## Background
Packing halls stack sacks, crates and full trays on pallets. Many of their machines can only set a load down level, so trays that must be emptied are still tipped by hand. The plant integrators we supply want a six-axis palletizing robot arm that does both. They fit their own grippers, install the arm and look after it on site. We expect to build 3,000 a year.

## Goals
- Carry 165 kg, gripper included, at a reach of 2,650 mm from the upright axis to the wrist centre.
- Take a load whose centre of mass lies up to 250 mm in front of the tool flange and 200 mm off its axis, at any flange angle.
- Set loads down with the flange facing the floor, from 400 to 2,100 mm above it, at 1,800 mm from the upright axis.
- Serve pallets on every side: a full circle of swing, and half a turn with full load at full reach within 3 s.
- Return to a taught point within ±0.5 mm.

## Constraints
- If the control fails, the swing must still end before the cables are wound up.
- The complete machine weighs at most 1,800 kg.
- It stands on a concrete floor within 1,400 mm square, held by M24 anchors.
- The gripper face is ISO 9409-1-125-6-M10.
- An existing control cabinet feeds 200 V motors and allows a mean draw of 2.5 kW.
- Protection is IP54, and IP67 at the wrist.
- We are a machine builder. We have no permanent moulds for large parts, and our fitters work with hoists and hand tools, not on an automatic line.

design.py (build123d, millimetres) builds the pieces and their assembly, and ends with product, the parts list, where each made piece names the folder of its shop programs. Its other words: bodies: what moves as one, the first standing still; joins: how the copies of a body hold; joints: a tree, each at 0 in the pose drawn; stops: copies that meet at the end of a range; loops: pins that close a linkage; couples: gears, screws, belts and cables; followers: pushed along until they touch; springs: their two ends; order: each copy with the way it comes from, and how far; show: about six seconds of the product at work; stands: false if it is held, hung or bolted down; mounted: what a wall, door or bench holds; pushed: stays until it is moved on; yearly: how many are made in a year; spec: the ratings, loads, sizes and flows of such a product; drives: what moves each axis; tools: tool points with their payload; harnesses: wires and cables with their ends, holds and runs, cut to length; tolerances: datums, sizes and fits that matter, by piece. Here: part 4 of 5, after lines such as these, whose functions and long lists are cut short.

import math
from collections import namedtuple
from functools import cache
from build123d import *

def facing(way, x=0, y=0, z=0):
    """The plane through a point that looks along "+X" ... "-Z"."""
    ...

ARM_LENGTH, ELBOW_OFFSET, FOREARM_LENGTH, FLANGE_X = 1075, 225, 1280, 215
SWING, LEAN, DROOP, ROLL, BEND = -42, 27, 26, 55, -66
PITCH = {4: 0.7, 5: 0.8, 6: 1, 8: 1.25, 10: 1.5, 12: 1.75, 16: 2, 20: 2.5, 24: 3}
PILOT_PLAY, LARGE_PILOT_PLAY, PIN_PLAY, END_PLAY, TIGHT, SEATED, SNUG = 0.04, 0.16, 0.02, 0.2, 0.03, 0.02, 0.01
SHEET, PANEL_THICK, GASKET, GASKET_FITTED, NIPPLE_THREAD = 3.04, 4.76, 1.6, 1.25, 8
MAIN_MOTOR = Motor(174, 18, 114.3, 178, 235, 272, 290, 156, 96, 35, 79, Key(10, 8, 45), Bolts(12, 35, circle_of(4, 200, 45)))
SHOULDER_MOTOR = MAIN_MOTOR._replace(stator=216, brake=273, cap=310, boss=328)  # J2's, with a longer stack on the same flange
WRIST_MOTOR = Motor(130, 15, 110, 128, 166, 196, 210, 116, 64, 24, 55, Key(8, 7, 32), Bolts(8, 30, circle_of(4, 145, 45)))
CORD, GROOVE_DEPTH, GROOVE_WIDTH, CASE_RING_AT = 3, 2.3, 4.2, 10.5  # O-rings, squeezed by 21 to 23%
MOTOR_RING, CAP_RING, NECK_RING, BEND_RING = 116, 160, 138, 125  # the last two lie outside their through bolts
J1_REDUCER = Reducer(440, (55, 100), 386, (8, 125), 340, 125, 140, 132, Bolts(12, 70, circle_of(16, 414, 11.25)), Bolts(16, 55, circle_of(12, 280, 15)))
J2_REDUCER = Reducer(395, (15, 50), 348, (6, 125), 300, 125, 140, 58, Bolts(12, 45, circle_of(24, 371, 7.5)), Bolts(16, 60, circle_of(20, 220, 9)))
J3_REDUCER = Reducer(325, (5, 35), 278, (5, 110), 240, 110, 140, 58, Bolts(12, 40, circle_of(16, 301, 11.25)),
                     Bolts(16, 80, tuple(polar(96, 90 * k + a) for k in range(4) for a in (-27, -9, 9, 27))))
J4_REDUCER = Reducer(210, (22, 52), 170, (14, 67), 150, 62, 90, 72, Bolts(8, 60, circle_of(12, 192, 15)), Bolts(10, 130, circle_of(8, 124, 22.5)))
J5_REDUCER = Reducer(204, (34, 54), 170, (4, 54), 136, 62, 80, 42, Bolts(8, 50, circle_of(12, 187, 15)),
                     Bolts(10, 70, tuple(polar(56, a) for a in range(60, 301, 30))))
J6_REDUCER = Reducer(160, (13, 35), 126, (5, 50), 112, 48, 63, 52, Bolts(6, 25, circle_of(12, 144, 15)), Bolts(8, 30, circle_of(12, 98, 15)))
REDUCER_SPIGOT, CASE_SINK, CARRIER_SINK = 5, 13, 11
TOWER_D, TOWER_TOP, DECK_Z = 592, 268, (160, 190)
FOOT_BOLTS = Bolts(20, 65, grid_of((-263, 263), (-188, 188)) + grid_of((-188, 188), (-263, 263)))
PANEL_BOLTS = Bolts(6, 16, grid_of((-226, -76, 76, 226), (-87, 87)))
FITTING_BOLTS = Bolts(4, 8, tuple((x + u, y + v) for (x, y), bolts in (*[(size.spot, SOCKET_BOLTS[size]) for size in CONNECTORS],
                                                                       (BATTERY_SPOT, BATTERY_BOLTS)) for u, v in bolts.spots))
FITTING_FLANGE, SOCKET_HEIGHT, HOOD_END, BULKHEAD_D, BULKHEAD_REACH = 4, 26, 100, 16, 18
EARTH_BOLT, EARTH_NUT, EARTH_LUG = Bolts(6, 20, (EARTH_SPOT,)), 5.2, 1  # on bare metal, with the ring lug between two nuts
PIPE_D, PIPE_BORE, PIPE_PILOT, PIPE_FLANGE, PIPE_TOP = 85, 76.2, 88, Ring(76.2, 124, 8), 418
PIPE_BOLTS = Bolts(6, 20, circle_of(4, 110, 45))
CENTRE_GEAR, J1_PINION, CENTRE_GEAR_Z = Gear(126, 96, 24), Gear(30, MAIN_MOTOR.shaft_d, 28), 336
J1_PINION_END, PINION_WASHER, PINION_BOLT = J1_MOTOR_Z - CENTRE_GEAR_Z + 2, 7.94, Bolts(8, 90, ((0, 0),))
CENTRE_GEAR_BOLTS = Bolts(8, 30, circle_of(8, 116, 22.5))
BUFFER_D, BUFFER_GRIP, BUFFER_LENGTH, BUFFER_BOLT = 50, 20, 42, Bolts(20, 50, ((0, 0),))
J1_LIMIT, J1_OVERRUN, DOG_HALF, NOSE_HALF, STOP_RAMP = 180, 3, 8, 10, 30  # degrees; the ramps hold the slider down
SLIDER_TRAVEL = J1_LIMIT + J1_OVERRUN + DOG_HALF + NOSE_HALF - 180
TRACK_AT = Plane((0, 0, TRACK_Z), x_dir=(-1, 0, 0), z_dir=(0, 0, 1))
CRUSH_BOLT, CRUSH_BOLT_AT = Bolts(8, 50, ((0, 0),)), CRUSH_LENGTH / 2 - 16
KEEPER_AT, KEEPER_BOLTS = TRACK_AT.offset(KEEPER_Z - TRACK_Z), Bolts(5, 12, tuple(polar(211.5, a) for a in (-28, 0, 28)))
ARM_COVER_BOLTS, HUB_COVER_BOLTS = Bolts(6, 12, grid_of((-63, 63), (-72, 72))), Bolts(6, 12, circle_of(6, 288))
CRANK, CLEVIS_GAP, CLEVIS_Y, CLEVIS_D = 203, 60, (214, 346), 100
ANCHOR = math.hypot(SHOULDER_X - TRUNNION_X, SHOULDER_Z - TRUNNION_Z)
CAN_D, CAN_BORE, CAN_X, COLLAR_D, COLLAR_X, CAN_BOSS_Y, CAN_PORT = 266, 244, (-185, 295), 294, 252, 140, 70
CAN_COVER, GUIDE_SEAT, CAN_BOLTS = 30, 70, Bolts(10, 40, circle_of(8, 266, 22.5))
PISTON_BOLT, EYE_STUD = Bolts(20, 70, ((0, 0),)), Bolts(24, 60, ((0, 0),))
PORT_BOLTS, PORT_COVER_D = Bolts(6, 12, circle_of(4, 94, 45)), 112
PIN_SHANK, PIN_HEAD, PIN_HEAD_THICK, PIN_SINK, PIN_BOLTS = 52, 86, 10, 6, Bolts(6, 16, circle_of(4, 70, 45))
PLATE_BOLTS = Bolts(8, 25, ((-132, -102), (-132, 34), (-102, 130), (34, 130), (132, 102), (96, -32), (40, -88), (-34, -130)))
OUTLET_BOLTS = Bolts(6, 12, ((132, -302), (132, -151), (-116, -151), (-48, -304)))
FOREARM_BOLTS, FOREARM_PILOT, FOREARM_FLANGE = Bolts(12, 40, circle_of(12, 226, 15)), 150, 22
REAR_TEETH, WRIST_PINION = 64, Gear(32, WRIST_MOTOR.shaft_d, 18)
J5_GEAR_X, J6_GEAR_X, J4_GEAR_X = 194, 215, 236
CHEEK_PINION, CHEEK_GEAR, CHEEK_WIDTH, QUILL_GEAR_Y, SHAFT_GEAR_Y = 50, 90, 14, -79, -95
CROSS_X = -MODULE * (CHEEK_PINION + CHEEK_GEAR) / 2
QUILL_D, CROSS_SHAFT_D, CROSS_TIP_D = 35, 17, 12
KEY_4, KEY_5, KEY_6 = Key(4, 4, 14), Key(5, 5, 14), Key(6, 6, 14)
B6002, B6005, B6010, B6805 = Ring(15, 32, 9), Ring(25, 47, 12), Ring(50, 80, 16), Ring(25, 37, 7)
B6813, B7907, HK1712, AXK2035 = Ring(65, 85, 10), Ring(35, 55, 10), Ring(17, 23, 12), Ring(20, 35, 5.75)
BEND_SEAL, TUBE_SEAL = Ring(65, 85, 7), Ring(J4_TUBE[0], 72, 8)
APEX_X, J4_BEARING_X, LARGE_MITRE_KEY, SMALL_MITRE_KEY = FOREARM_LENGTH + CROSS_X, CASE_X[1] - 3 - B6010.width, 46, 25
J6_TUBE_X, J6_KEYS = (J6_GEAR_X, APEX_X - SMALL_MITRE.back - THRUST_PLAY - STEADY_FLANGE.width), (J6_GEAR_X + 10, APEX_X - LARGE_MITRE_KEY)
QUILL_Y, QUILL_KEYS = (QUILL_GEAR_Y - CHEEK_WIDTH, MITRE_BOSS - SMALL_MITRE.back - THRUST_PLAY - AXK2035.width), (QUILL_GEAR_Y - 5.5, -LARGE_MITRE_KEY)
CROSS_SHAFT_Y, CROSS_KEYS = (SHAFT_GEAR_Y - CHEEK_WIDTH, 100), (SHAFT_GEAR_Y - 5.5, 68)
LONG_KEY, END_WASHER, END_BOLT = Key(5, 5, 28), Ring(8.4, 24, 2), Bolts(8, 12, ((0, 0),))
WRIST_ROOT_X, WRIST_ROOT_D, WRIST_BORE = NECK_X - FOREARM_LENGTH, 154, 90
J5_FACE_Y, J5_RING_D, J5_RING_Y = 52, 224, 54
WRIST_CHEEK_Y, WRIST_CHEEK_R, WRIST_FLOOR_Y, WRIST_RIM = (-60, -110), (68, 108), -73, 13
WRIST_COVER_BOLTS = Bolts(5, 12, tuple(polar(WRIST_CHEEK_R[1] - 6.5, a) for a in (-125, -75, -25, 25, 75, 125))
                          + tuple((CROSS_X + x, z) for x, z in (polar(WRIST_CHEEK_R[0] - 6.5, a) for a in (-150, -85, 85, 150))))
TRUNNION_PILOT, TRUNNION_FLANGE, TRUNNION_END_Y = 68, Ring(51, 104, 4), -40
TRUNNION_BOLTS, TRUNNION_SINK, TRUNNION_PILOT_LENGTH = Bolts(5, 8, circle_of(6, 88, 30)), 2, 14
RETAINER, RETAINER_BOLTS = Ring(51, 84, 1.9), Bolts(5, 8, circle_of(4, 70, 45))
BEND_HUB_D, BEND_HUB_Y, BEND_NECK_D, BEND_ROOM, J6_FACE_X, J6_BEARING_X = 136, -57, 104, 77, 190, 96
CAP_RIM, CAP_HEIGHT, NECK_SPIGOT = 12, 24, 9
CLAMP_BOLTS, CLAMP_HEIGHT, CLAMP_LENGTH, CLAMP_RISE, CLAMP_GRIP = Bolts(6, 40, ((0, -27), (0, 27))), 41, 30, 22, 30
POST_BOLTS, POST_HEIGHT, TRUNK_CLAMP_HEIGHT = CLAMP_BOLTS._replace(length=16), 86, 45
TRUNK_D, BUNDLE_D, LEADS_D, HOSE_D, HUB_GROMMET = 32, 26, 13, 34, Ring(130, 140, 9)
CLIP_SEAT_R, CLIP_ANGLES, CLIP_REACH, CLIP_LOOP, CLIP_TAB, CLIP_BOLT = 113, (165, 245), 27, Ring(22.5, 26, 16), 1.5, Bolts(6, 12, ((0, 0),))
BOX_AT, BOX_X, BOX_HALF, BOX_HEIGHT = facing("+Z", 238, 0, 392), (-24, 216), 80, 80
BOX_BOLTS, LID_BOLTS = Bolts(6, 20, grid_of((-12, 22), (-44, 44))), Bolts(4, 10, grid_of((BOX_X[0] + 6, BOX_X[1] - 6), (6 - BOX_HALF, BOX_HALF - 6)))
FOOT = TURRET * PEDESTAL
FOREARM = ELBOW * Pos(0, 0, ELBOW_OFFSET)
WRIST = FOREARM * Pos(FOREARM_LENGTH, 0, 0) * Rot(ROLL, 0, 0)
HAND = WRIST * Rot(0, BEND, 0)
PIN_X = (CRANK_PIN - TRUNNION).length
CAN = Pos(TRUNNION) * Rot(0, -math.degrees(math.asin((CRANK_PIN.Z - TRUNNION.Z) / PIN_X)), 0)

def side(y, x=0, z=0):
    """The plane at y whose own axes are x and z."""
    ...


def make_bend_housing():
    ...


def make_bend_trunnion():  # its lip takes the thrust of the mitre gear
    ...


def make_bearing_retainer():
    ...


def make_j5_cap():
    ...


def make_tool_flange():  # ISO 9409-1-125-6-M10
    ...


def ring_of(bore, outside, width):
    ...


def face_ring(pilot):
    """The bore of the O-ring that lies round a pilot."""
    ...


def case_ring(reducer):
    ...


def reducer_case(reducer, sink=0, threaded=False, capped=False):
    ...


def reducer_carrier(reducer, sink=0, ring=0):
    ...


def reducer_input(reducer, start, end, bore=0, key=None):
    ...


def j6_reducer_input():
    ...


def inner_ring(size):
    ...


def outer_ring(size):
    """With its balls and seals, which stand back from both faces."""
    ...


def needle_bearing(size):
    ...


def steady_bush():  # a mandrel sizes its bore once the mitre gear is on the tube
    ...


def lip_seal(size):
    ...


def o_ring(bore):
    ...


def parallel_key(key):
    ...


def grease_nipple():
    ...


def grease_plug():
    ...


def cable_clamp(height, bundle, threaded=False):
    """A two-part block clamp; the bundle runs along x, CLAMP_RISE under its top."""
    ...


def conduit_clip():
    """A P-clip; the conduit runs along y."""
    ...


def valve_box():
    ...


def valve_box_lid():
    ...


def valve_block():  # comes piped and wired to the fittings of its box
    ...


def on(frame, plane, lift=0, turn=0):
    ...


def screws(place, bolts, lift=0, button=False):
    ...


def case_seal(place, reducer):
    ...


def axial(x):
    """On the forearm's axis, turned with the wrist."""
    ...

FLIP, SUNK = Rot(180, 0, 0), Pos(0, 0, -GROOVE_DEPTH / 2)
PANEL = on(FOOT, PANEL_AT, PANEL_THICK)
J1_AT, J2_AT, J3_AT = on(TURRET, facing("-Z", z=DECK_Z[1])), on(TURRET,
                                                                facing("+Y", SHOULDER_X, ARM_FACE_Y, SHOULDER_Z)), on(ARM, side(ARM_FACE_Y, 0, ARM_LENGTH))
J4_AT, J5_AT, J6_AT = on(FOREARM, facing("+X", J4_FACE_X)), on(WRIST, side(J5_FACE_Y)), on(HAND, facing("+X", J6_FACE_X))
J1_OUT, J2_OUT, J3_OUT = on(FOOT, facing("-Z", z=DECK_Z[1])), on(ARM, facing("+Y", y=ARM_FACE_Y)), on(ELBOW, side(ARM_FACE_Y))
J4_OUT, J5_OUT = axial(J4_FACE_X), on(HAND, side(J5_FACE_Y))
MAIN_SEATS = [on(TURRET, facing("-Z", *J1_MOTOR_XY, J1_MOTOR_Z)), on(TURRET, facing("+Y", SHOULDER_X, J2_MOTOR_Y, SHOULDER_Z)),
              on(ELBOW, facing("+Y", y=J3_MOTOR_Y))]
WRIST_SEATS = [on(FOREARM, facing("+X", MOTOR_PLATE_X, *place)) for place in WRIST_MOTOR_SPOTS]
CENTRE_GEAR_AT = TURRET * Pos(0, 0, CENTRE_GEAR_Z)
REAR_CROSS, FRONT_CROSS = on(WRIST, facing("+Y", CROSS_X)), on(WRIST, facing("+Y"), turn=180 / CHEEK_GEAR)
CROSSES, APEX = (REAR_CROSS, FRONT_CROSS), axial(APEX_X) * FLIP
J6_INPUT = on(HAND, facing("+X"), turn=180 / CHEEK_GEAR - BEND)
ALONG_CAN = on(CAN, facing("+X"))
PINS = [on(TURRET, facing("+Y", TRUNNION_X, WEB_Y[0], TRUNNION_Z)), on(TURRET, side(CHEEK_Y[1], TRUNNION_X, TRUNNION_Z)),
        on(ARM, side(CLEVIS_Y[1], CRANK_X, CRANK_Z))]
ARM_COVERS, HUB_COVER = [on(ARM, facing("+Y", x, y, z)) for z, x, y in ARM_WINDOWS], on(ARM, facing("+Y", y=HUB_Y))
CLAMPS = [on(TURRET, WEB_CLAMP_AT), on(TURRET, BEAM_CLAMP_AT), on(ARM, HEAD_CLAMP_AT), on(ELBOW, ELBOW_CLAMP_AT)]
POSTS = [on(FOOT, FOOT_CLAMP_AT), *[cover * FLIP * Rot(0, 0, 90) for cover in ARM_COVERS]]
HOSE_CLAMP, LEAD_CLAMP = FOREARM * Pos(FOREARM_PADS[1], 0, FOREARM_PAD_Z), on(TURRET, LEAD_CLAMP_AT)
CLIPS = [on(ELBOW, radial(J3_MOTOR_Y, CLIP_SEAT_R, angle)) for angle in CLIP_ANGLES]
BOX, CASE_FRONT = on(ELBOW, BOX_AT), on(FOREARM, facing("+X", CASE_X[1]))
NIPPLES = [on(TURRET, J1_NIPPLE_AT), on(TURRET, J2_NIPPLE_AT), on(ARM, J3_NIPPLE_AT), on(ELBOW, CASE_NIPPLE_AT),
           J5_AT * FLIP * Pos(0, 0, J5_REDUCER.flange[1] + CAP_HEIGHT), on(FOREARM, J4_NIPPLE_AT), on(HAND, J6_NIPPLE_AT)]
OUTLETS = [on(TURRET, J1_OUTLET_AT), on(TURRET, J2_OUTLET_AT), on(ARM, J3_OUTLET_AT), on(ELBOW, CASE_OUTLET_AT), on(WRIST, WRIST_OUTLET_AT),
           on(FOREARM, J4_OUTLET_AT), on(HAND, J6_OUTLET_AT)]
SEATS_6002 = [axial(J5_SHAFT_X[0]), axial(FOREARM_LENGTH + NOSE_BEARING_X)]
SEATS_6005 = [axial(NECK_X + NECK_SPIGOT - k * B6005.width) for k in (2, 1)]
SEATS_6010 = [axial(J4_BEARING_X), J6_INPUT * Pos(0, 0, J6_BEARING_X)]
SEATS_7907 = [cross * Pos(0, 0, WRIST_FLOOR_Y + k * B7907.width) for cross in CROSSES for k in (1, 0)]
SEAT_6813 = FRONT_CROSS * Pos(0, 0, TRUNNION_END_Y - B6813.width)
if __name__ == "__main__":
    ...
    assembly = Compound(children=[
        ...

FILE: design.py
        axial(J4_GEAR_X) * outer_ring(B6805),  # Bearing 6805 outer-1
        *[place * inner_ring(B7907) for place in SEATS_7907],  # Bearing 7907 inner
        *[place * outer_ring(B7907) for place in SEATS_7907],  # Bearing 7907 outer
        SEAT_6813 * inner_ring(B6813),  # Bearing 6813 inner-1
        SEAT_6813 * outer_ring(B6813),  # Bearing 6813 outer-1
        *[cross * Pos(0, 0, y) * needle_bearing(HK1712) for cross in CROSSES for y in (QUILL_Y[0] + 1, QUILL_Y[1] - 1 - HK1712.width)],  # Quill needle bearing
        SEAT_6813 * FLIP * lip_seal(BEND_SEAL),  # Bend seal-1
        on(WRIST, facing("+Y")) * make_bend_trunnion(),  # Bend trunnion-1
        *screws(on(WRIST, side(WRIST_FLOOR_Y)), TRUNNION_BOLTS, TRUNNION_FLANGE.width - TRUNNION_SINK, button=True),  # Trunnion screw
        on(WRIST, side(WRIST_FLOOR_Y, CROSS_X)) * make_bearing_retainer(),  # Bearing retainer-1
        *screws(on(WRIST, side(WRIST_FLOOR_Y, CROSS_X)), RETAINER_BOLTS, RETAINER.width, button=True),  # Retainer screw
        FRONT_CROSS * Pos(CROSS_SHAFT_D / 2, 0, CROSS_KEYS[1]) * parallel_key(LONG_KEY),  # Long key-1
        FRONT_CROSS * Pos(0, 0, CROSS_SHAFT_Y[1]) * ring_of(*END_WASHER),  # Shaft end washer-1
        *screws(FRONT_CROSS, END_BOLT, CROSS_SHAFT_Y[1] + END_WASHER.width),  # Shaft end screw
        axial(J6_TUBE_X[1]) * steady_bush(),  # Steady bush-1
        REAR_CROSS * Pos(0, 0, QUILL_Y[1]) * needle_bearing(AXK2035),  # Mitre thrust bearing-1
        J5_AT * reducer_case(J5_REDUCER, capped=True),  # J5 reducer case-1
        J5_OUT * reducer_carrier(J5_REDUCER, CARRIER_SINK, BEND_RING),  # J5 reducer carrier-1
        FRONT_CROSS * Pos(0, 0, J5_FACE_Y) * FLIP * reducer_input(J5_REDUCER, J5_FACE_Y + END_PLAY - CROSS_SHAFT_Y[1], 0, CROSS_SHAFT_D, KEY_5),  # J5 reducer input-1
        *screws(J5_AT * FLIP, J5_REDUCER.case_bolts, J5_REDUCER.flange[1] + CAP_RIM),  # J5 case screw
        *screws(J5_OUT * FLIP, J5_REDUCER.carrier_bolts, J5_REDUCER.length - CARRIER_SINK),  # J5 carrier screw
        J5_AT * FLIP * Pos(0, 0, J5_REDUCER.flange[1]) * make_j5_cap(),  # J5 cap-1
        HAND * make_bend_housing(),  # Bend housing-1
        J6_AT * reducer_case(J6_REDUCER, 7),  # J6 reducer case-1
        J6_AT * reducer_carrier(J6_REDUCER),  # J6 reducer carrier-1
        J6_INPUT * Pos(0, 0, J6_FACE_X) * j6_reducer_input(),  # J6 reducer input-1
        *screws(J6_AT, J6_REDUCER.case_bolts, -J6_REDUCER.flange[0] - 7),  # J6 case screw
        *screws(J6_AT, J6_REDUCER.carrier_bolts, FLANGE_X - J6_FACE_X - 9),  # J6 carrier screw
        J6_AT * make_tool_flange(),  # Tool flange-1
        *[place * grease_nipple() for place in NIPPLES],  # Grease nipple
        *[place * grease_plug() for place in OUTLETS],  # Grease plug
        case_seal(J1_AT, J1_REDUCER) * o_ring(case_ring(J1_REDUCER)),  # J1 case O ring-1
        case_seal(J2_AT, J2_REDUCER) * o_ring(case_ring(J2_REDUCER)),  # J2 case O ring-1
        case_seal(J3_AT, J3_REDUCER) * o_ring(case_ring(J3_REDUCER)),  # J3 case O ring-1
        case_seal(J4_AT, J4_REDUCER) * o_ring(case_ring(J4_REDUCER)),  # J4 case O ring-1
        J5_AT * FLIP * Pos(0, 0, J5_REDUCER.flange[1]) * SUNK * o_ring(CAP_RING),  # J5 case O ring-1
        case_seal(J6_AT, J6_REDUCER) * o_ring(case_ring(J6_REDUCER)),  # J6 case O ring-1
        *[place * SUNK * o_ring(face_ring(J1_REDUCER.spigot)) for place in (J1_OUT, J2_OUT, J3_OUT)],  # Main carrier O ring
        J4_OUT * SUNK * o_ring(NECK_RING),  # Neck O ring-1
        on(WRIST, facing("-X", WRIST_ROOT_X)) * SUNK * o_ring(NECK_RING),  # Neck O ring-2
        J5_OUT * SUNK * o_ring(BEND_RING),  # Bend O ring-1
        J6_AT * SUNK * o_ring(face_ring(J6_REDUCER.spigot)),  # Flange O ring-1
        on(FOOT, facing("-Z", z=DECK_Z[0])) * SUNK * o_ring(face_ring(PIPE_PILOT)),  # Pipe O ring-1
        CASE_FRONT * FLIP * SUNK * o_ring(face_ring(FOREARM_PILOT)),  # Forearm O ring-1
        on(WRIST, side(WRIST_FLOOR_Y)) * SUNK * o_ring(face_ring(TRUNNION_PILOT)),  # Trunnion O ring-1
        *[place * cable_clamp(CLAMP_HEIGHT, BUNDLE_D) for place in CLAMPS[1:]],  # Cable clamp
        CLAMPS[0] * cable_clamp(TRUNK_CLAMP_HEIGHT, TRUNK_D),  # Trunk clamp-1
        *[place * cable_clamp(POST_HEIGHT, BUNDLE_D, True) for place in POSTS[1:]],  # Cover clamp
        POSTS[0] * cable_clamp(POST_HEIGHT, TRUNK_D, True),  # Foot clamp-1
        HOSE_CLAMP * cable_clamp(POST_HEIGHT, HOSE_D),  # Hose clamp-1
        LEAD_CLAMP * cable_clamp(CLAMP_HEIGHT, LEADS_D),  # Lead clamp-1
        *[s for place in (*CLAMPS, HOSE_CLAMP, LEAD_CLAMP) for s in screws(place, CLAMP_BOLTS, CLAMP_GRIP)],  # Clamp screw
        *[s for place, grip in zip(POSTS, (7, SHEET, SHEET)) for s in screws(place * FLIP, POST_BOLTS, grip)],  # Post screw
        *[place * conduit_clip() for place in CLIPS],  # Conduit clip
        *[s for place in CLIPS for s in screws(place, CLIP_BOLT, CLIP_TAB)],  # Clip screw
        BOX * valve_box(),  # Valve box-1
        BOX * Pos(0, 0, 3) * valve_block(),  # Valve block-1
        BOX * Pos(0, 0, BOX_HEIGHT) * valve_box_lid(),  # Valve box lid-1
        *screws(BOX, BOX_BOLTS, 9),  # Valve box screw
        *screws(BOX, LID_BOLTS, BOX_HEIGHT + 3),  # Lid screw
    ])


# ---- Names, points and ways for the product
def many(name, *numbers):
    return [f"{name}-{k}" for k in numbers]


def each(name, bolts, *sets):
    """The screws of a pattern; sets picks among several copies of the pattern."""
    count = len(bolts.spots)
    return [f"{name}-{(k - 1) * count + n + 1}" for k in sets or (1,) for n in range(count)]


def at(place, x=0, y=0, z=0):
    return [round(v, 4) for v in (place * Pos(x, y, z)).position]


def toward(place, x=0, y=0, z=0):
    return [round(v, 7) for v in ((place * Pos(x, y, z)).position - place.position)]


MOTOR_COPIES = (("Main", 1), ("Shoulder", 1), ("Main", 2), ("Wrist", 1), ("Wrist", 2), ("Wrist", 3))  # J1 to J6


def fixed_parts(motor, *numbers):
    return [f"{motor} motor {part}-{k}" for k in numbers for part in ("frame", "stator", "brake", "encoder")]


def reducer_parts(joint):
    return [f"{joint} reducer {part}-1" for part in ("case", "carrier", "input")]


def rings(size, *numbers):
    return [f"Bearing {size} {ring}-{k}" for k in numbers for ring in ("inner", "outer")]


YELLOW, BLACK, GREY, RED = "#e6cf1e paint", "#2c2c2e paint", "#77787a paint", "#c8243a plastic"
MADE = [
    ("mild steel S235", GREY, "Floor pad", "Pedestal leg", "Pedestal rail", "Pedestal top"),
    ("cast iron", BLACK, "Foot"),
    ("cast iron", YELLOW, "Turret", "Lower arm", "Balancer can", "Balancer cover"),
    ("ductile iron", YELLOW, "Wrist body", "Bend housing", "Rod eye"),
    ("ductile iron", "blackened steel", "Stop slider"),
    ("mild steel S235", "zinc steel", "Crush tube", "Slider keeper"),
    ("aluminium A356", YELLOW, "Elbow housing", "Motor plate", "Forearm"),
    ("aluminium 6061-T6", YELLOW, "J5 cap"),
    ("mild steel S235", BLACK, "Connector panel"),
    ("mild steel S235", YELLOW, "Arm cover", "Hub cover", "Port cover", "Outlet plate", "Wrist cover"),
    ("mild steel S235", "steel", "Pinion washer", "Bearing retainer"),
    ("rubber NBR", "black rubber", "Wrist gasket", "Panel gasket"),
    ("steel C45", "blackened steel", "Cable pipe", "Wrist neck", "Tool flange"),
    ("steel C45", "steel", "Centring ring", "Bend trunnion", "Spring piston", "Rod guide"),
    ("steel C45", "chrome", "Balancer rod"),
    ("alloy steel 42CrMo4", "steel", "J4 tube", "J5 shaft", "J6 tube", "Quill"),
    ("case-hardening steel 16MnCr5", "steel", "Centre gear", "J1 pinion", "J4 pinion", "J5 pinion", "J6 pinion", "J4 gear", "J5 gear", "J6 gear",
     "J5 cheek pinion", "J5 cheek gear", "J6 cheek pinion", "J6 cheek gear", "Mitre shaft", "Cross shaft"),
    ("case-hardening steel 16MnCr5", "blackened steel", "Near trunnion pin", "Far trunnion pin", "Crank pin"),
    ("spring steel", "blackened steel", "Outer spring", "Inner spring", "Core spring"),
]
# Screws are class 12.9; they, the eye stud and the rod eye go in with medium-strength thread locker
CAP_SCREWS = {
    "Foot screw": FOOT_BOLTS, "Panel screw": PANEL_BOLTS, "Fitting screw": FITTING_BOLTS, "Earth screw": EARTH_BOLT, "Pipe screw": PIPE_BOLTS,
    "Centre gear screw": CENTRE_GEAR_BOLTS, "Pinion screw": PINION_BOLT, "Main motor screw": MAIN_MOTOR.bolts, "Wrist motor screw": WRIST_MOTOR.bolts,
    "Arm cover screw": ARM_COVER_BOLTS, "Hub cover screw": HUB_COVER_BOLTS, "Buffer screw": BUFFER_BOLT, "Balancer screw": CAN_BOLTS, "Port screw": PORT_BOLTS,
    "Piston screw": PISTON_BOLT, "Pin screw": PIN_BOLTS, "Motor plate screw": PLATE_BOLTS, "Outlet screw": OUTLET_BOLTS, "Forearm screw": FOREARM_BOLTS,
    "Wrist cover screw": WRIST_COVER_BOLTS, "Clamp screw": CLAMP_BOLTS, "Clip screw": CLIP_BOLT, "Shaft end screw": END_BOLT,
    "Post screw": POST_BOLTS, "Valve box screw": BOX_BOLTS, "Lid screw": LID_BOLTS, "Crush tube screw": CRUSH_BOLT,
}
REDUCERS = {  # sizes, kind, ratio, rated N m, kg of case, carrier and input, colour of the case
    "J1": (J1_REDUCER, "RV-320C hollow", 35.6, 3100, (33, 44, 4), "steel"), "J2": (J2_REDUCER, "RV-700", 203, 7000, (29, 61, 2), YELLOW),
    "J3": (J3_REDUCER, "RV-500", 193, 4900, (19, 35, 2), YELLOW), "J4": (J4_REDUCER, "size 210 hollow", 75, 980, (4.6, 6.2, 1), YELLOW),
    "J5": (J5_REDUCER, "size 204", 41, 980, (4.6, 6, 0.6), YELLOW), "J6": (J6_REDUCER, "size 160", 29, 490, (2.2, 2.9, 1.9), BLACK),
}
MOTORS = {  # kg of frame, stator, rotor, brake and encoder
    "Main": ("AC servo motor, flange 174, 200 V, 4.5 kW, 30 N m, 4000 rpm, with 90 V brake 60 N m and absolute encoder", (6, 11.5, 8, 3, 0.5)),
    "Shoulder": ("AC servo motor, flange 174, 200 V, 5.5 kW, 38 N m, 4000 rpm, with 90 V brake 60 N m and absolute encoder", (6.8, 14.5, 10, 3, 0.5)),
    "Wrist": ("AC servo motor, flange 130, 200 V, 2 kW, 9 N m, 4000 rpm, with 90 V brake 12 N m and absolute encoder", (2.4, 4, 2.6, 1.2, 0.3)),
}
MOTOR_FINISH = {"frame": "#19191b paint", "stator": "copper", "rotor": "steel", "brake": "steel", "encoder": RED}
BOUGHT = {  # name as sold, material, finish, grams
    "Power socket": ("modular heavy-duty connector 24 B, bulkhead housing with lever, 12 contacts 40 A, 24 contacts 16 A and earth",
                     "aluminium A380", "#55575a paint", 300),
    "Signal socket": ("heavy-duty connector 10 B, bulkhead housing with lever, 46 contacts 10 A", "aluminium A380", "#55575a paint", 170),
    "Power plug": ("heavy-duty connector 24 B, hood with gland, of the controller's cable", "aluminium A380", "#8e9092 paint", 380),
    "Signal plug": ("heavy-duty connector 10 B, hood with gland, of the controller's cable", "aluminium A380", "#8e9092 paint", 220),
    "Encoder backup box": ("panel holder with four 1.5 V D cells and a 0.5 A resettable fuse", "ABS", "black plastic", 720),
    "Air inlet": ("bulkhead push-in fitting M16 for 8 mm hose", "brass C360", "nickel", 50),
    "Tool socket": ("M12 bulkhead feed-through, 8 pins, M16 body", "brass C360", "nickel", 40),
    "Bulkhead nut": ("lock nut M16 x 1.5", "brass C360", "nickel", 8),
    "Pipe seal": ("radial lip seal 85 x 105 x 12", "rubber NBR", "black rubber", 45),
    "Bend seal": ("radial lip seal 65 x 85 x 7", "rubber NBR", "black rubber", 22),
    "Tube seal": ("radial lip seal 50 x 72 x 8", "rubber NBR", "black rubber", 22),
    "Hub grommet": ("edge grommet 140", "rubber EPDM", "black rubber", 40),
    "Buffer": ("urethane buffer 50 x 42 on a steel sleeve 40 for M20", "TPU", "black rubber", 250),
    "Rod bush": ("wrapped PTFE-lined plain bearing 50 x 55 x 60", "phosphor bronze", "bronze", 190),
    "Pin needle bearing": ("drawn-cup needle bearing HK4020-2RS, sealed and greased", "bearing steel 100Cr6", "steel", 54),
    "Quill needle bearing": ("drawn-cup needle bearing HK1712", "bearing steel 100Cr6", "steel", 12),
    "Mitre thrust bearing": ("needle thrust bearing AXK2035 with one LS and one AS washer", "bearing steel 100Cr6", "steel", 26),
    "J5 driving mitre gear": ("carburised mitre gear, module 2, 20 teeth, bore 15 with keyway", "case-hardening steel 16MnCr5", "blackened steel", 90),
    "J5 driven mitre gear": ("carburised mitre gear, module 2, 20 teeth, bore 12 with keyway", "case-hardening steel 16MnCr5", "blackened steel", 95),
    "J6 shaft mitre gear": ("carburised mitre gear, module 2.5, 28 teeth, bore 25 with keyway", "case-hardening steel 16MnCr5", "blackened steel", 360),
    "J6 quill mitre gear": ("carburised mitre gear, module 2.5, 28 teeth, bore 35 with keyway", "case-hardening steel 16MnCr5", "blackened steel", 300),
    "Key 4": ("parallel key DIN 6885 A 4 x 4 x 14", "steel C45", "steel", 2),
    "Key 5": ("parallel key DIN 6885 A 5 x 5 x 14", "steel C45", "steel", 3),
    "Key 6": ("parallel key DIN 6885 A 6 x 6 x 14", "steel C45", "steel", 4),
    "Grease nipple": ("grease nipple DIN 71412 A M8", "free-cutting steel 11SMnPb30", "zinc steel", 6),
    "Grease plug": ("hexagon socket screw plug M8 with captive seal", "free-cutting steel 11SMnPb30", "zinc steel", 6),
    "Steady bush": ("wrapped PTFE-lined flanged plain bearing 15 x 17 x 17, flange 23", "phosphor bronze", "bronze", 8),
    "Shaft end washer": ("large washer ISO 7093 for M8", "mild steel S235", "zinc steel", 6),
    "Long key": ("parallel key DIN 6885 A 5 x 5 x 28", "steel C45", "steel", 5),
    "Cable clamp": ("split block clamp 26 with steel sleeves", "PA6", "black plastic", 80),
    "Lead clamp": ("split block clamp 13 with steel sleeves", "PA6", "black plastic", 90),
    "Conduit clip": ("P-clip 22 for M6", "mild steel S235", "zinc steel", 20),
    "Trunk clamp": ("split block clamp 32 with steel sleeves", "PA6", "black plastic", 80),
    "Cover clamp": ("split block clamp 26 on a riser with threaded inserts", "PA6", "black plastic", 180),
    "Foot clamp": ("split block clamp 32 on a riser with threaded inserts", "PA6", "black plastic", 170),
    "Hose clamp": ("conduit holder 34 on a riser", "aluminium 6061-T6", "aluminium", 380),
    "Valve box": ("enclosure 240 x 160 x 80 with conduit gland, M12 socket, air fittings and exhaust silencer, piped and wired for its valves",
                  "aluminium A380", "#ddd6d2 paint", 1300),
    "Valve box lid": ("enclosure lid 240 x 160", "aluminium A380", "#ddd6d2 paint", 310),
    "Valve block": ("valve terminal, four 3/2 solenoid valves 24 V", "aluminium 6061-T6", "aluminium", 900),
}


def thread(male, d, pitch, start, end, place=(0, 0)):
    return {"male": male, "d": d, "pitch": pitch, "from": [*place, start], "to": [*place, end]}


def threads(bolts, start, end):
    return [thread(False, bolts.thread, PITCH[bolts.thread], start, end, place) for place in bolts.spots]


pieces = {name: {"folder": name.lower().replace(" ", "_"), "material": material, "finish": finish} for material, finish, *names in MADE for name in names}
pieces |= {name: dict(zip(("bought", "material", "finish", "grams"), row)) for name, row in BOUGHT.items()}
pieces |= {"Foot washer": {"bought": "ISO7089 M20"}, "Earth nut": {"bought": "ISO4032 M6"},
           "Eye stud": {"bought": "ROD M24x60"}, "Plate dowel": {"bought": "ISO2338 8x20"},
           "Trunnion screw": {"bought": "ISO7380 M5x8"}, "Retainer screw": {"bought": "ISO7380 M5x8"},
           "Keeper screw, thread lock": {"bought": "ISO7380 M5x12"}}
O_RINGS = {"Motor": MOTOR_RING, "Neck": NECK_RING, "Bend": BEND_RING,
           **{f"{joint} case": CAP_RING if joint == "J5" else case_ring(row[0]) for joint, row in REDUCERS.items()},
           **{name: face_ring(pilot) for name, pilot in (("Main carrier", J1_REDUCER.spigot), ("Flange", J6_REDUCER.spigot),
                                                         ("Pipe", PIPE_PILOT), ("Forearm", FOREARM_PILOT), ("Trunnion", TRUNNION_PILOT))}}
pieces |= {f"{name} O ring": {"bought": f"ORING {bore}x{CORD}", "material": "rubber NBR"} for name, bore in O_RINGS.items()}
for joint, (sizes, kind, ratio, rated, kilos, colour) in REDUCERS.items():
    sold_as = f"cycloidal reducer {kind}, {ratio}:1, {rated} N m, with its two angular contact main bearings and lip seal"
    for part, kg, finish in zip(("case", "carrier", "input"), kilos, (colour, "blackened steel", "steel")):
        pieces[f"{joint} reducer {part}"] = {"bought": sold_as, "material": "alloy steel 42CrMo4", "finish": finish, "grams": 1000 * kg}
    CAP_SCREWS |= {f"{joint} case screw": sizes.case_bolts, f"{joint} carrier screw": sizes.carrier_bolts}
    if joint not in ("J4", "J5"):
        pieces[f"{joint} reducer carrier"]["threads"] = threads(sizes.carrier_bolts, 0, -2 * sizes.carrier_bolts.thread)
for size, (sold_as, kilos) in MOTORS.items():
    for (part, finish), kg in zip(MOTOR_FINISH.items(), kilos):
        pieces[f"{size} motor {part}"] = {"bought": sold_as, "material": "PBT-GF30" if part == "encoder" else "steel C45", "finish": finish, "grams": 1000 * kg}
for ring in ("inner", "outer"):
    pieces |= {f"Bearing {size} {ring}": {"bought": f"BEARING {size}"} for size in (6002, 6005)}
    pieces |= {f"Bearing {size} {ring}": {"bought": sold_as, "material": "bearing steel 100Cr6", "finish": "steel", "grams": grams / 2}
               for size, sold_as, grams in ((6010, "deep-groove ball bearing 6010-2RS", 260), (6813, "deep-groove ball bearing 6813-2RS C3", 130),
                                            (6805, "deep-groove ball bearing 6805-2RS C3", 22),
                                            (7907, "angular contact ball bearing 7907, 25 degrees, matched back to back", 74))}
pieces |= {name: {"bought": f"ISO4762 M{bolts.thread}x{bolts.length}", "finish": "blackened steel"} for name, bolts in CAP_SCREWS.items()}

for names, listed in (
    (["J1 reducer input"], threads(CENTRE_GEAR_BOLTS, DECK_Z[1] - CENTRE_GEAR_Z, DECK_Z[1] - CENTRE_GEAR_Z + 18)),
    (["J4 reducer case"], threads(J4_REDUCER.case_bolts, -J4_REDUCER.flange[1], 20 - J4_REDUCER.flange[1])),
    (["Main motor rotor"], threads(PINION_BOLT, MAIN_MOTOR.shaft, MAIN_MOTOR.shaft - 24)),
    (["Cover clamp", "Foot clamp"], threads(POST_BOLTS, 0, 16)),
    (["Valve box"], threads(LID_BOLTS, BOX_HEIGHT, BOX_HEIGHT - 10)),
    (["Grease nipple", "Grease plug"], [thread(True, NIPPLE_THREAD, PITCH[NIPPLE_THREAD], 0, -6)]),
    (["Air inlet", "Tool socket"], [thread(True, BULKHEAD_D, 1.5, 0, -BULKHEAD_REACH)]),
    (["Bulkhead nut"], [thread(False, BULKHEAD_D, 1.5, 0, 5)]),
):
    for name in names:
        pieces[name]["threads"] = listed


def case_screws(joint):
    return each(f"{joint} case screw", REDUCERS[joint][0].case_bolts)


def carrier_screws(joint):
    return each(f"{joint} carrier screw", REDUCERS[joint][0].carrier_bolts)


bodies = {
    "base": ["Foot-1"],
    "stop slider": ["Stop slider-1"],
    "turret": ["Turret-1", "Pipe seal-1", "J1 reducer case-1", *case_screws("J1"), "J2 reducer case-1", *case_screws("J2"), *fixed_parts("Main", 1), *fixed_parts("Shoulder", 1),
               *each("Main motor screw", MAIN_MOTOR.bolts, 1, 2), *many("Motor O ring", 1, 2), *many("Buffer", 1, 2), *many("Buffer screw", 1, 2),
               "Near trunnion pin-1", "Far trunnion pin-1", *each("Pin screw", PIN_BOLTS, 1, 2), *many("Grease nipple", 1, 2),
               *many("Grease plug", 1, 2), "J1 case O ring-1", "J2 case O ring-1", "Trunk clamp-1", "Cable clamp-1",
               "Lead clamp-1", *each("Clamp screw", CLAMP_BOLTS, 1, 2, 6)],
    "lower arm": ["Lower arm-1", "J2 reducer carrier-1", *carrier_screws("J2"), "J3 reducer case-1", *case_screws("J3"),
                  *many("Arm cover", 1, 2), *each("Arm cover screw", ARM_COVER_BOLTS, 1, 2),
                  "Hub cover-1", "Hub grommet-1", *each("Hub cover screw", HUB_COVER_BOLTS), "Crank pin-1", *each("Pin screw", PIN_BOLTS, 3),
                  "Grease nipple-3", "Grease plug-3", "Main carrier O ring-2", "J3 case O ring-1",
                  "Cable clamp-2", *each("Clamp screw", CLAMP_BOLTS, 3), *many("Cover clamp", 1, 2), *each("Post screw", POST_BOLTS, 2, 3)],
    "forearm": ["Elbow housing-1", "Forearm-1", "J3 reducer carrier-1", *carrier_screws("J3"), "J4 reducer case-1",
                *case_screws("J4"), *fixed_parts("Main", 2), *fixed_parts("Wrist", 1, 2, 3),
                *each("Main motor screw", MAIN_MOTOR.bolts, 3), *each("Wrist motor screw", WRIST_MOTOR.bolts, 1, 2, 3),
                *many("Motor O ring", 3, 4, 5, 6), "Buffer-3", "Buffer screw-3",
                "Motor plate-1", *many("Plate dowel", 1, 2), *each("Motor plate screw", PLATE_BOLTS), "Outlet plate-1",
                *each("Outlet screw", OUTLET_BOLTS), "Tool socket-1", "Bulkhead nut-2",
                "Centring ring-1", *each("Forearm screw", FOREARM_BOLTS), "Bearing 6002 outer-1", "Bearing 6010 outer-1", *many("Grease nipple", 4, 6),
                *many("Grease plug", 4, 6), "Tube seal-1", "Main carrier O ring-3", "J4 case O ring-1", "Forearm O ring-1", "Cable clamp-3",
                "Hose clamp-1", *each("Clamp screw", CLAMP_BOLTS, 4, 5),
                *many("Conduit clip", 1, 2), *many("Clip screw", 1, 2),
                "Valve box-1", "Valve block-1", "Valve box lid-1", *each("Valve box screw", BOX_BOLTS), *each("Lid screw", LID_BOLTS)],
    "wrist": ["Wrist body-1", "Wrist neck-1", "J4 reducer carrier-1", *carrier_screws("J4"), "J5 reducer case-1", *case_screws("J5"),
              "J5 cap-1", "Grease nipple-5", "Wrist gasket-1", "Wrist cover-1",
              *each("Wrist cover screw", WRIST_COVER_BOLTS), "Bend trunnion-1", *each("Trunnion screw", TRUNNION_BOLTS),
              "Bearing 6002 outer-2", *many("Bearing 6005 outer", 1, 2),
              *many("Bearing 7907 outer", 1, 2, 3, 4), "Bearing 6813 inner-1", "Bearing retainer-1", *each("Retainer screw", RETAINER_BOLTS),
              "Grease plug-5", *many("Neck O ring", 1, 2), "J5 case O ring-1", "Trunnion O ring-1"],
    "hand": ["Bend housing-1", "J5 reducer carrier-1", *carrier_screws("J5"), "J6 reducer case-1", *case_screws("J6"), "Bearing 6813 outer-1",
             "Bend seal-1", "Bearing 6010 outer-2", "Bend O ring-1", "J6 case O ring-1", "Grease nipple-7", "Grease plug-7"],
    "flange": ["Tool flange-1", "Flange O ring-1", "J6 reducer carrier-1", *carrier_screws("J6")],
    "balancer": ["Balancer can-1", "Balancer cover-1", *each("Balancer screw", CAN_BOLTS), "Port cover-1",
                 *each("Port screw", PORT_BOLTS), "Rod guide-1", "Rod bush-1",
                 "Outer spring-1", "Inner spring-1", "Core spring-1", *many("Pin needle bearing", 1, 2)],
    "balancer rod": ["Balancer rod-1", "Spring piston-1", "Piston screw-1", "Eye stud-1", "Rod eye-1", *many("Pin needle bearing", 3, 4)],
    "J1 centre gear": ["Centre gear-1", "J1 reducer input-1", *each("Centre gear screw", CENTRE_GEAR_BOLTS)],
    "J1 rotor": ["Main motor rotor-1", "J1 pinion-1", "Pinion washer-1", "Pinion screw-1"],
    "J2 rotor": ["Shoulder motor rotor-1", "J2 reducer input-1"],
    "J3 rotor": ["Main motor rotor-2", "J3 reducer input-1"],
    "J4 rotor": ["Wrist motor rotor-1", "J4 pinion-1"],
    "J5 rotor": ["Wrist motor rotor-2", "J5 pinion-1"],
    "J6 rotor": ["Wrist motor rotor-3", "J6 pinion-1"],
    "J4 shaft": ["J4 tube-1", "J4 gear-1", "J4 reducer input-1", *many("Key 6", 1, 2), "Bearing 6010 inner-1", "Bearing 6805 outer-1"],
    "J5 shaft": ["J5 shaft-1", "J5 gear-1", "J5 driving mitre gear-1", *many("Key 5", 1, 2), *many("Bearing 6002 inner", 1, 2)],
    "J6 shaft": ["J6 tube-1", "Steady bush-1", "J6 gear-1", "J6 shaft mitre gear-1", *many("Key 6", 3, 4),
                 "Bearing 6805 inner-1", *many("Bearing 6005 inner", 1, 2)],
    "J5 mitre shaft": ["Mitre shaft-1", "J5 driven mitre gear-1", "J5 cheek pinion-1", "Key 4-1", "Key 5-3"],
    "J5 cross shaft": ["Cross shaft-1", "J5 cheek gear-1", "J5 reducer input-1", "Key 5-4", "Long key-1", "Shaft end washer-1", "Shaft end screw-1"],
    "J6 rear quill": ["Quill-1", "J6 quill mitre gear-1", "J6 cheek pinion-1", *many("Key 6", 5, 6),
                      *many("Bearing 7907 inner", 1, 2), *many("Quill needle bearing", 1, 2), "Mitre thrust bearing-1"],
    "J6 front quill": ["Quill-2", "J6 quill mitre gear-2", "J6 cheek gear-1", *many("Key 6", 7, 8),
                       *many("Bearing 7907 inner", 3, 4), *many("Quill needle bearing", 3, 4)],
    "J6 input": ["J6 reducer input-1", "J6 shaft mitre gear-2", "Bearing 6010 inner-2"],
}

PRESSED = {  # what is pressed or shrunk on or into each piece
    "Turret-1": ["Pipe seal-1"], "Balancer can-1": many("Pin needle bearing", 1, 2), "Rod eye-1": many("Pin needle bearing", 3, 4),
           "Rod guide-1": ["Balancer cover-1", "Rod bush-1"],
    "Elbow housing-1": ["Bearing 6010 outer-1", *many("Plate dowel", 1, 2)], "Forearm-1": ["Tube seal-1"],
           "Wrist neck-1": many("Bearing 6005 outer", 1, 2),
    "Wrist body-1": ["Bearing 6002 outer-2", *many("Bearing 7907 outer", 1, 2)], "Bend trunnion-1": [*many("Bearing 7907 outer", 3, 4), "Bearing 6813 inner-1"],
    "Bend housing-1": ["Bearing 6813 outer-1", "Bend seal-1", "Bearing 6010 outer-2"],
    "Wrist motor rotor-1": ["J4 pinion-1"], "Wrist motor rotor-2": ["J5 pinion-1"], "Wrist motor rotor-3": ["J6 pinion-1"],
    "J4 tube-1": ["J4 gear-1", "Bearing 6010 inner-1", "Bearing 6805 outer-1"],
           "J5 shaft-1": ["J5 gear-1", "J5 driving mitre gear-1", *many("Bearing 6002 inner", 1, 2)],
    "J6 tube-1": ["Steady bush-1", "J6 gear-1", "J6 shaft mitre gear-1", "Bearing 6805 inner-1", *many("Bearing 6005 inner", 1, 2)],
    "Mitre shaft-1": ["J5 driven mitre gear-1", "J5 cheek pinion-1"], "Cross shaft-1": ["J5 cheek gear-1"],
    "Quill-1": ["J6 quill mitre gear-1", "J6 cheek pinion-1", *many("Bearing 7907 inner", 1, 2), *many("Quill needle bearing", 1, 2)],
    "Quill-2": ["J6 quill mitre gear-2", "J6 cheek gear-1", *many("Bearing 7907 inner", 3, 4), *many("Quill needle bearing", 3, 4)],
    "J6 reducer input-1": ["J6 shaft mitre gear-2", "Bearing 6010 inner-2"],
}
joins = [[other, piece, "press"] for piece, others in PRESSED.items() for other in others]
joins += [[f"{name} plug-1", f"{name} socket-1", "snap"] for name in ("Power", "Signal")]  # a lever latches over the hood
for k in range(1, 5):  # MAG fillet welds
    rails = many("Pedestal rail", k, k + 4, (k + 2) % 4 + 1, (k + 2) % 4 + 5)
    joins += [[other, f"Pedestal leg-{k}", "weld"] for other in (f"Floor pad-{k}", "Pedestal top-1",
                                                                 *rails)] + [[f"Pedestal rail-{k + 4}", "Pedestal top-1", "weld"]]


def hinge(name, parent, moves, place, way=1, **more):
    return {"name": name, "type": "hinge", "on": parent, "moves": moves, "at": at(place), "axis": toward(place, z=way), **more}


def spindle(name, parent, place):
    return hinge(name, parent, name, place)


def couple(follows, drive, ratio, *between, **more):
    return {"follows": follows, "drive": drive, "ratio": ratio, "between": list(between), **more}


def rod_travel(lean):
    return round(math.sqrt(ANCHOR**2 + CRANK**2 - 2 * ANCHOR * CRANK * math.cos(math.radians(lean))) - PIN_X, 1)


joints = [
    hinge("J1", "base", "turret", J1_AT, -1, range=[-J1_LIMIT - SWING, J1_LIMIT - SWING]),  # the slider meets a crush tube J1_OVERRUN past each end
    hinge("J2", "turret", "lower arm", J2_AT, range=[-60 - LEAN, 75 - LEAN]),
    # 230 degrees against the lower arm, which with J2's 135 is 365 against the horizon
    hinge("J3", "lower arm", "forearm", J3_AT, range=[DROOP - 75, DROOP + 155]),
    hinge("J4", "forearm", "wrist", J4_AT, range=[-360 - ROLL, 360 - ROLL]),
    hinge("J5", "wrist", "hand", FRONT_CROSS, range=[-125 - BEND, 125 - BEND]),
    hinge("J6", "hand", "flange", J6_AT, range=[-360, 360]),
    hinge("stop slider", "base", "stop slider", on(FOOT, TRACK_AT), range=[-SLIDER_TRAVEL, SLIDER_TRAVEL]),
    hinge("balancer swing", "turret", "balancer", on(CAN, side(0)), range=[-36, 10]),
    {"name": "balancer stroke", "type": "slide", "on": "balancer", "moves": "balancer rod", "at": at(CAN, CAN_X[1]),
     "axis": toward(CAN, 1), "range": [rod_travel(0) - 1, rod_travel(76)]},
    spindle("J1 centre gear", "turret", CENTRE_GEAR_AT),
    *[spindle(f"J{k + 1} rotor", "turret" if k < 2 else "forearm", place) for k, place in enumerate(MAIN_SEATS + WRIST_SEATS)],
    spindle("J4 shaft", "forearm", axial(J4_BEARING_X)),
    spindle("J5 shaft", "wrist", SEATS_6002[1]),
    spindle("J6 shaft", "wrist", SEATS_6005[1]),
    spindle("J5 mitre shaft", "wrist", REAR_CROSS),
    spindle("J5 cross shaft", "wrist", FRONT_CROSS),
    spindle("J6 rear quill", "wrist", REAR_CROSS),
    spindle("J6 front quill", "hand", FRONT_CROSS),  # its bearings sit in the wrist's trunnion; its turn is counted from the hand
    spindle("J6 input", "hand", SEATS_6010[1]),
]
REAR_RATIO, CHEEK_RATIO = REAR_TEETH / WRIST_PINION.teeth, CHEEK_GEAR / CHEEK_PINION
couples = [
    *[couple(follows, joint, way * REDUCERS[joint][2], f"{joint} reducer input-1", f"{joint} reducer carrier-1", unit=True)
      for follows, joint, way in zip(("J1 centre gear", "J2 rotor", "J3 rotor", "J4 shaft", "J5 cross shaft", "J6 input"), REDUCERS, (-1, 1, -1, 1, 1, 1))],
    couple("J1 rotor", "J1 centre gear", CENTRE_GEAR.teeth / J1_PINION.teeth, "J1 pinion-1", "Centre gear-1"),
    couple("J5 mitre shaft", "J5 cross shaft", -CHEEK_RATIO, "J5 cheek pinion-1", "J5 cheek gear-1"),
    couple("J5 shaft", "J5 mitre shaft", -1, "J5 driving mitre gear-1", "J5 driven mitre gear-1"),
    couple("J6 front quill", "J6 input", 1, "J6 quill mitre gear-2", "J6 shaft mitre gear-2"),
    couple("J6 rear quill", "J6 front quill", -CHEEK_RATIO, "J6 cheek pinion-1", "J6 cheek gear-1"),
    couple("J6 shaft", "J6 rear quill", -1, "J6 shaft mitre gear-1", "J6 quill mitre gear-1"),
    *[couple(f"{joint} rotor", f"{joint} shaft", -REAR_RATIO, f"{joint} pinion-1", f"{joint} gear-1") for joint in ("J4", "J5", "J6")],
]
drives = [{"joint": joint, "by": [f"{size} motor stator-{k}", f"{size} motor rotor-{k}"], "rated": rated, "peak": peak, "speed": speed, "brake": True, **more}
          for joint, size, k, rated, peak, speed, more in (
              ("J1", "Main", 1, 3100, 7800, 105, {}), ("J2", "Shoulder", 1, 6460, 15000, 105, {}), ("J3", "Main", 2, 4800, 12000, 105, {}),
              ("J4", "Wrist", 1, 980, 2400, 130, {}), ("J5", "Wrist", 2, 980, 2400, 130, {"with": "J4"}), ("J6", "Wrist", 3, 490, 1200, 210, {"with": "J5"}))]


# ---- Order of assembly
def put(copies, place=None, travel=0, **more):
    """A step; the copies come along the z of place, from its +z side if travel is positive."""
    way = {"from": toward(place, z=math.copysign(1, travel)), "travel": abs(travel)} if travel else {}
    return {"put": [copies] if isinstance(copies, str) else copies, **way, **more}


def keyed(copies, shaft):
    return put(copies, shaft * Rot(0, 90, 0), 12)


def sideways(name, bolts, place, lift):
    """Screws or washers under an overhang come in from the side, one by one."""
    return [put(copy, path=[toward(place, z=lift), toward(place, 2 * x, 2 * y)]) for copy, (x, y) in zip(each(name, bolts), bolts.spots)]


def bench(name, *steps):
    return {"group": name, "steps": list(steps)}


def motor_steps(size, k, place, *pinion):
    name, ring = f"{size} motor {k}", k + 3 * (size == "Wrist")
    kind, number = MOTOR_COPIES[ring - 1]
    return [bench(name, put([*fixed_parts(kind, number), f"{kind} motor rotor-{number}"]), put(f"Motor O ring-{ring}", place, 100), *pinion),
            put("@" + name, place, -300) if size == "Main" else put("@" + name, path=[toward(place, z=-90), toward(FOREARM, y=-400)]),
            put(each(f"{size} motor screw", MAIN_MOTOR.bolts, k), place, -60)]


def sealed_reducer(joint, place, face_seal):
    return bench(f"{joint} reducer", put(reducer_parts(joint)), put(f"{joint} case O ring-1", place, -200), put(face_seal, place, 100))


def quill_steps(k):
    cross = CROSSES[k - 1]
    return bench(f"quill {k}", put(f"Quill-{k}"), put(f"Quill needle bearing-{2 * k - 1}", cross, -30), put(f"Quill needle bearing-{2 * k}", cross, 30),
                 keyed(f"Key 6-{4 + 2 * k}", cross), put(f"J6 quill mitre gear-{k}", cross, 50))


def clamp_steps(name, place, k):
    return [put(name, place, 60), put(each("Clamp screw", CLAMP_BOLTS, k), place, 110)]


SHAFTS = axial(0)
order = [
    *[sealed_reducer(*row) for row in zip(REDUCERS, (J1_AT, J2_AT, J3_AT, J4_AT, J5_AT, J6_AT),
                                          (*many("Main carrier O ring", 1, 2, 3), "Neck O ring-1", "Bend O ring-1", "Flange O ring-1"))],
    put(many("Floor pad", 1, 2, 3, 4)), put(many("Pedestal leg", 1, 2, 3, 4), FOOT, 100),
    *[put(many("Pedestal rail", k, k + 2), FOOT, 400) for k in (1, 2, 5, 6)], put("Pedestal top-1", FOOT, 100),
    bench("foot", put("Foot-1"), put(many("Crush tube", 1, 2), FOOT, 100), put(many("Crush tube screw", 1, 2), FOOT, 100),
          put("Stop slider-1", FOOT, 100), put("Slider keeper-1", FOOT, 100), put(each("Keeper screw, thread lock", KEEPER_BOLTS), FOOT, 100)),
    bench("swing unit",
          put("@J1 reducer"), put("Centre gear-1", FOOT, 50), put(each("Centre gear screw", CENTRE_GEAR_BOLTS), FOOT, 60),
          put("Turret-1", FOOT, 200), put(case_screws("J1"), FOOT, -140), put("@foot", FOOT, -200), put(carrier_screws("J1"), FOOT, -240),
          put("Pipe O ring-1", FOOT, -200), put("Cable pipe-1", FOOT, -450), put(each("Pipe screw", PIPE_BOLTS), FOOT, -200), put("Pipe seal-1", FOOT, 100),
          put("Foot clamp-1", path=[toward(FOOT, z=40), toward(FOOT, -220)]), put(each("Post screw", POST_BOLTS), FOOT, -40)),
    put("@swing unit", FOOT, 100), *sideways("Foot washer", FOOT_BOLTS, FOOT, 10), *sideways("Foot screw", FOOT_BOLTS, FOOT, 70),
    put("@J2 reducer", J2_AT, 200), put(case_screws("J2"), J2_AT, 80), put(many("Buffer", 1, 2), J2_AT, 60), put(many("Buffer screw", 1, 2), J2_AT, 80),
    *clamp_steps("Trunk clamp-1", CLAMPS[0], 1), *clamp_steps("Cable clamp-1", CLAMPS[1], 2), *clamp_steps("Lead clamp-1", LEAD_CLAMP, 6),
    put("Lower arm-1", J2_AT, 320), put(carrier_screws("J2"), J2_AT, 250),
    *motor_steps("Main", 1, MAIN_SEATS[0], put("J1 pinion-1", MAIN_SEATS[0], 100), put("Pinion washer-1", MAIN_SEATS[0], 20),
                 put("Pinion screw-1", MAIN_SEATS[0], 100)),
    *motor_steps("Main", 2, MAIN_SEATS[1]),
    bench("spring cover", put("Balancer cover-1"), put("Rod guide-1", ALONG_CAN, -60), put("Rod bush-1", ALONG_CAN, 80)),
    bench("plunger", put("Balancer rod-1"), put("Spring piston-1", ALONG_CAN, -60), put("Piston screw-1", ALONG_CAN, -100)),
    # a press closes the can, and a jack through the port holds the piston until the eye is screwed on and pinned
    bench("spring unit",
          put("Balancer can-1"), put("Pin needle bearing-1", J2_AT, -40), put("Pin needle bearing-2", J2_AT, 40), put("@plunger", ALONG_CAN, 500),
          put(["Outer spring-1", "Inner spring-1", "Core spring-1"], ALONG_CAN, 520), put("@spring cover", ALONG_CAN, 150),
          put(each("Balancer screw", CAN_BOLTS), ALONG_CAN, 80),
          put("Eye stud-1", ALONG_CAN, 60), put("Rod eye-1", ALONG_CAN, 60), put("Pin needle bearing-3", J2_AT, -50), put("Pin needle bearing-4", J2_AT, 50)),
    put("@spring unit", path=[toward(CAN, -10, 0, 220), toward(CAN, -500)]),
    *[step for k, name in enumerate(("Near trunnion pin-1", "Far trunnion pin-1",
                                     "Crank pin-1")) for step in (put(name, PINS[k], -150), put(each("Pin screw", PIN_BOLTS, k + 1), PINS[k], -40))],
    put("Port cover-1", ALONG_CAN, -30), put(each("Port screw", PORT_BOLTS), ALONG_CAN, -30),
    put("@J3 reducer", J3_AT, 160), put(case_screws("J3"), J3_AT, 70), *clamp_steps("Cable clamp-2", CLAMPS[2], 3),
    bench("elbow", put("Elbow housing-1"), put("Buffer-3", J3_AT, -60), put("Buffer screw-3", J3_AT, -100), *clamp_steps("Cable clamp-3", CLAMPS[3], 4),
          put(rings(6010, 1), SHAFTS, 40), put("Centring ring-1", SHAFTS, 30), put(many("Plate dowel", 1, 2), SHAFTS, -30)),
    put("@elbow", J3_AT, 200), put(carrier_screws("J3"), J3_AT, 130), *motor_steps("Main", 3, MAIN_SEATS[2]),
    put("Forearm O ring-1", SHAFTS, 30), put("Forearm-1", SHAFTS, 60), *sideways("Forearm screw", FOREARM_BOLTS, CASE_FRONT, 60),
    put("Tube seal-1", SHAFTS, 60),
    quill_steps(1), quill_steps(2),
    bench("mitre shaft", put("Mitre shaft-1"), keyed(["Key 4-1", "Key 5-3"], REAR_CROSS), put("J5 cheek pinion-1", REAR_CROSS, -40)),
    bench("cross shaft", put("Cross shaft-1"), keyed("Key 5-4", FRONT_CROSS), put("J5 cheek gear-1", FRONT_CROSS, -40)),
    bench("trunnion", put("Bend trunnion-1"), put(rings(7907, 4), J5_AT, -50), put(rings(7907, 3), J5_AT, -50), put("Trunnion O ring-1", J5_AT, -50)),
    bench("bend housing", put("Bend housing-1"), put(rings(6813, 1), J5_AT, 40), put("Bend seal-1", J5_AT, 30)),
    bench("twist unit", put("@J6 reducer"), put(rings(6010, 2), J6_AT, -100), put("J6 shaft mitre gear-2", J6_AT, -50)),
    bench("inner shaft", put("J5 shaft-1"), keyed("Key 5-2", SHAFTS), put("J5 driving mitre gear-1", SHAFTS, 110)),
    bench("neck", put("Wrist neck-1"), put(rings(6005, 1), SHAFTS, 40), put(rings(6005, 2), SHAFTS, 40), put("J6 tube-1", SHAFTS, -120),
          put("Steady bush-1", SHAFTS, 30), keyed("Key 6-4", SHAFTS), put("J6 shaft mitre gear-1", SHAFTS, 50), put("@inner shaft", SHAFTS, 960)),
    bench("wrist unit",
          put("Wrist body-1"), put(rings(6002, 2), SHAFTS, -140), put(rings(7907, 1), J5_AT, 70), put(rings(7907, 2), J5_AT, 70),
          put("Bearing retainer-1", J5_AT, 60), put(each("Retainer screw", RETAINER_BOLTS), J5_AT, 60),
          *[put(copy, path=[toward(WRIST, y=lift), toward(WRIST, -130)])
            for copy, lift in (("@quill 1", 55), ("Mitre thrust bearing-1", 20), ("J5 driven mitre gear-1", 20))],
          put("Key 6-5", path=[toward(WRIST, 8), toward(WRIST, y=-60)]), put("J6 cheek pinion-1", J5_AT, 60), put("@mitre shaft", J5_AT, 120),
          put("@bend housing", J6_AT, 220), put("@trunnion", J5_AT, 90), put(each("Trunnion screw", TRUNNION_BOLTS), J5_AT, 60), put("@quill 2", J5_AT, -200),
          put("Key 6-7", path=[toward(FRONT_CROSS, 8), toward(WRIST, y=-60)]), put("J6 cheek gear-1", J5_AT, 60), put("@cross shaft", J5_AT, 230),
          put("Long key-1", path=[toward(FRONT_CROSS, 8), toward(WRIST, y=60)]), put("@J5 reducer", J5_AT, -80), put(carrier_screws("J5"), J5_AT, -100),
          put("Shaft end washer-1", J5_AT, -40), put("Shaft end screw-1", J5_AT, -40),
          put("J5 cap-1", J5_AT, -40), put(case_screws("J5"), J5_AT, -70), put("Wrist gasket-1", J5_AT, 30), put("Wrist cover-1", J5_AT, 30),
          put(each("Wrist cover screw", WRIST_COVER_BOLTS), J5_AT, 30),
          put("@twist unit", J6_AT, 160), put(case_screws("J6"), J6_AT, 60), put("Tool flange-1", J6_AT, 30), put(carrier_screws("J6"), J6_AT, 60),
          put("Neck O ring-2", SHAFTS, -30), put("@neck", SHAFTS, -140), put("@J4 reducer", SHAFTS, -860), put(carrier_screws("J4"), SHAFTS, -160),
          bench("outer shaft", put("J4 tube-1"), keyed("Key 6-2", SHAFTS)), put("@outer shaft", SHAFTS, -850), put(rings(6805, 1), SHAFTS, -80)),
    put("@wrist unit", SHAFTS, 800), *sideways("J4 case screw", J4_REDUCER.case_bolts, J4_AT * FLIP, 62),
    # the rear gears go on at 150 C, as nothing backs their shafts against a press
    *[step for key, gear in (("Key 6-1", "J4 gear-1"), ("Key 6-3", "J6 gear-1"), ("Key 5-1", "J5 gear-1"))
      for step in (put(key, path=[toward(SHAFTS, 3.5), toward(SHAFTS, z=-100)]), put(gear, SHAFTS, -100))],
    # the motor plate goes on with anaerobic flange sealant
    put(rings(6002, 1), SHAFTS, -30), put("Motor plate-1", path=[toward(SHAFTS, z=-14), toward(FOREARM, z=320)]),
    put(each("Motor plate screw", PLATE_BOLTS), SHAFTS, -50),
    *[step for k in (2, 0, 1) for step in motor_steps("Wrist", k + 1, WRIST_SEATS[k], put(f"J{k + 4} pinion-1", WRIST_SEATS[k], 80))],
    *[put(f"Grease nipple-{k + 1}", place, 30) for k, place in enumerate(NIPPLES)],
    *[put(f"Grease plug-{k + 1}", place, 20) for k, place in enumerate(OUTLETS)],
    put("Valve box-1", BOX, 40), put("Valve block-1", BOX, 100), put(each("Valve box screw", BOX_BOLTS), BOX, 110),
    put("Valve box lid-1", BOX, 30), put(each("Lid screw", LID_BOLTS), BOX, 30),
    put(many("Conduit clip", 1, 2), J3_AT, 40), put(many("Clip screw", 1, 2), J3_AT, 40), *clamp_steps("Hose clamp-1", HOSE_CLAMP, 5),
    *[step for k, place in enumerate(ARM_COVERS, 1) for step in (
        bench(f"arm cover {k}", put(f"Arm cover-{k}"), put(f"Cover clamp-{k}", place, -30), put(each("Post screw", POST_BOLTS, k + 1), place, 30)),
        put(f"@arm cover {k}", place, 110), put(each("Arm cover screw", ARM_COVER_BOLTS, k), place, 30))],
    put("Hub cover-1", HUB_COVER, 30), put("Hub grommet-1", HUB_COVER, 30), put(each("Hub cover screw", HUB_COVER_BOLTS), HUB_COVER, 30),
    bench("outlet", put("Outlet plate-1"), put("Tool socket-1", SHAFTS, 40), put("Bulkhead nut-2", SHAFTS, -30)),
    put("@outlet", SHAFTS, 40), put(each("Outlet screw", OUTLET_BOLTS), SHAFTS, 30),
    bench("panel", put("Connector panel-1"), put(["Power socket-1", "Signal socket-1", "Encoder backup box-1", "Air inlet-1", "Earth screw-1"], PANEL, 80),
          put(each("Fitting screw", FITTING_BOLTS), PANEL, 50), put(["Bulkhead nut-1", "Earth nut-1"], PANEL, -40), put("Earth nut-2", PANEL, -40)),
    put("Panel gasket-1", PANEL, 100), put("@panel", PANEL, 100), put(each("Panel screw", PANEL_BOLTS), PANEL, 30), put(["Power plug-1", "Signal plug-1"], PANEL, 40),
]


# ---- Wiring
# The controller stands in its own cabinet and feeds the two panel sockets.
#   200 V three-phase from its six-axis amplifier: 23 A to each of motors 1 and 3 and 29 A to motor 2 by single cores, 7 A to each of 4 to 6 by a cable
#   90 V from its brake outputs: 0.4 A to each brake, by a pair beside its motor's leads; its stop circuit opens the amplifier's contactor and lets the brakes close
#   5 V from its encoder inputs: 0.3 A and a serial pair to each encoder, by the screened cables
#   6 V from the four D cells in the panel, behind a 0.5 A fuse: keeps the encoders' turn counts, in the same cables
#   24 V from its tool outputs: 1 A to the four valves and two tool inputs, by the tool cable; air at 6 bar by the hose
def socket_end(copy, by, place, point, out, **more):
    ways = {word: toward(place, *way) for word, way in more.items() if word in ("exit", "row")}
    return {"on": copy, "by": by, "at": at(place, *point), "out": toward(place, *out), **more, **ways}


def hold(copy, place, height, **more):
    return {"by": copy, "at": at(place, z=height - CLAMP_RISE), "along": toward(place, 1), **more}


def via(place, *points):
    return [at(place, *point) for point in points]


def sleeved(*run):
    return {"via": list(run), "cover": "sleeve"}


def cores(nets, first, prefix=""):
    return [[net if net == "PE" else prefix + net, str(first + k), str(k + 1), colour, amps] for k, (net, colour, amps) in enumerate(nets)]


PLUG_EXITS = ((0, 1, 0), (0, 1, 0), (0, 1, 0), (0, 0.6, 0.8), (0, -1, 0), (0, -0.6, 0.8))
ENCODER_CORES = (("5V", "red", 0.3), ("0V", "black", 0.3), ("SD+", "white", 0.02), ("SD-", "brown", 0.02), ("6V", "pink", 0.01), ("6V return", "grey", 0.01))
TOOL_CORES = (("24V", "brown", 1), ("0V", "blue", 1),
              *[(f"Valve {k + 1}", colour, 0.1) for k, colour in enumerate(("white", "green", "yellow", "grey"))],
              ("Input 1", "pink", 0.02), ("Input 2", "red", 0.02))
POWER_WIRE = "6 mm2 PTFE flex 600 V"
MOTOR_LEADS = {  # plug and its contacts, amps, how many leads are single cores, and the cable that holds the rest
    "Main": (MAIN_MOTOR, "M23 6", {"amps": 30, "mm2": 6}, 23, 4, {"kind": "2x0.5 robot cable", "d": 5}),
    "Shoulder": (SHOULDER_MOTOR, "M23 6", {"amps": 30, "mm2": 6}, 29, 4, {"kind": "2x0.5 robot cable", "d": 5}),
    "Wrist": (WRIST_MOTOR, "M17 6", {}, 7, 0, {"kind": "6x1.5 PTFE robot cable", "d": 6.6}),
}
TOOL_CABLE, AIR_HOSE = {"kind": "8x0.25 robot cable", "d": 6.3}, {"kind": "PU hose", "d": 8}
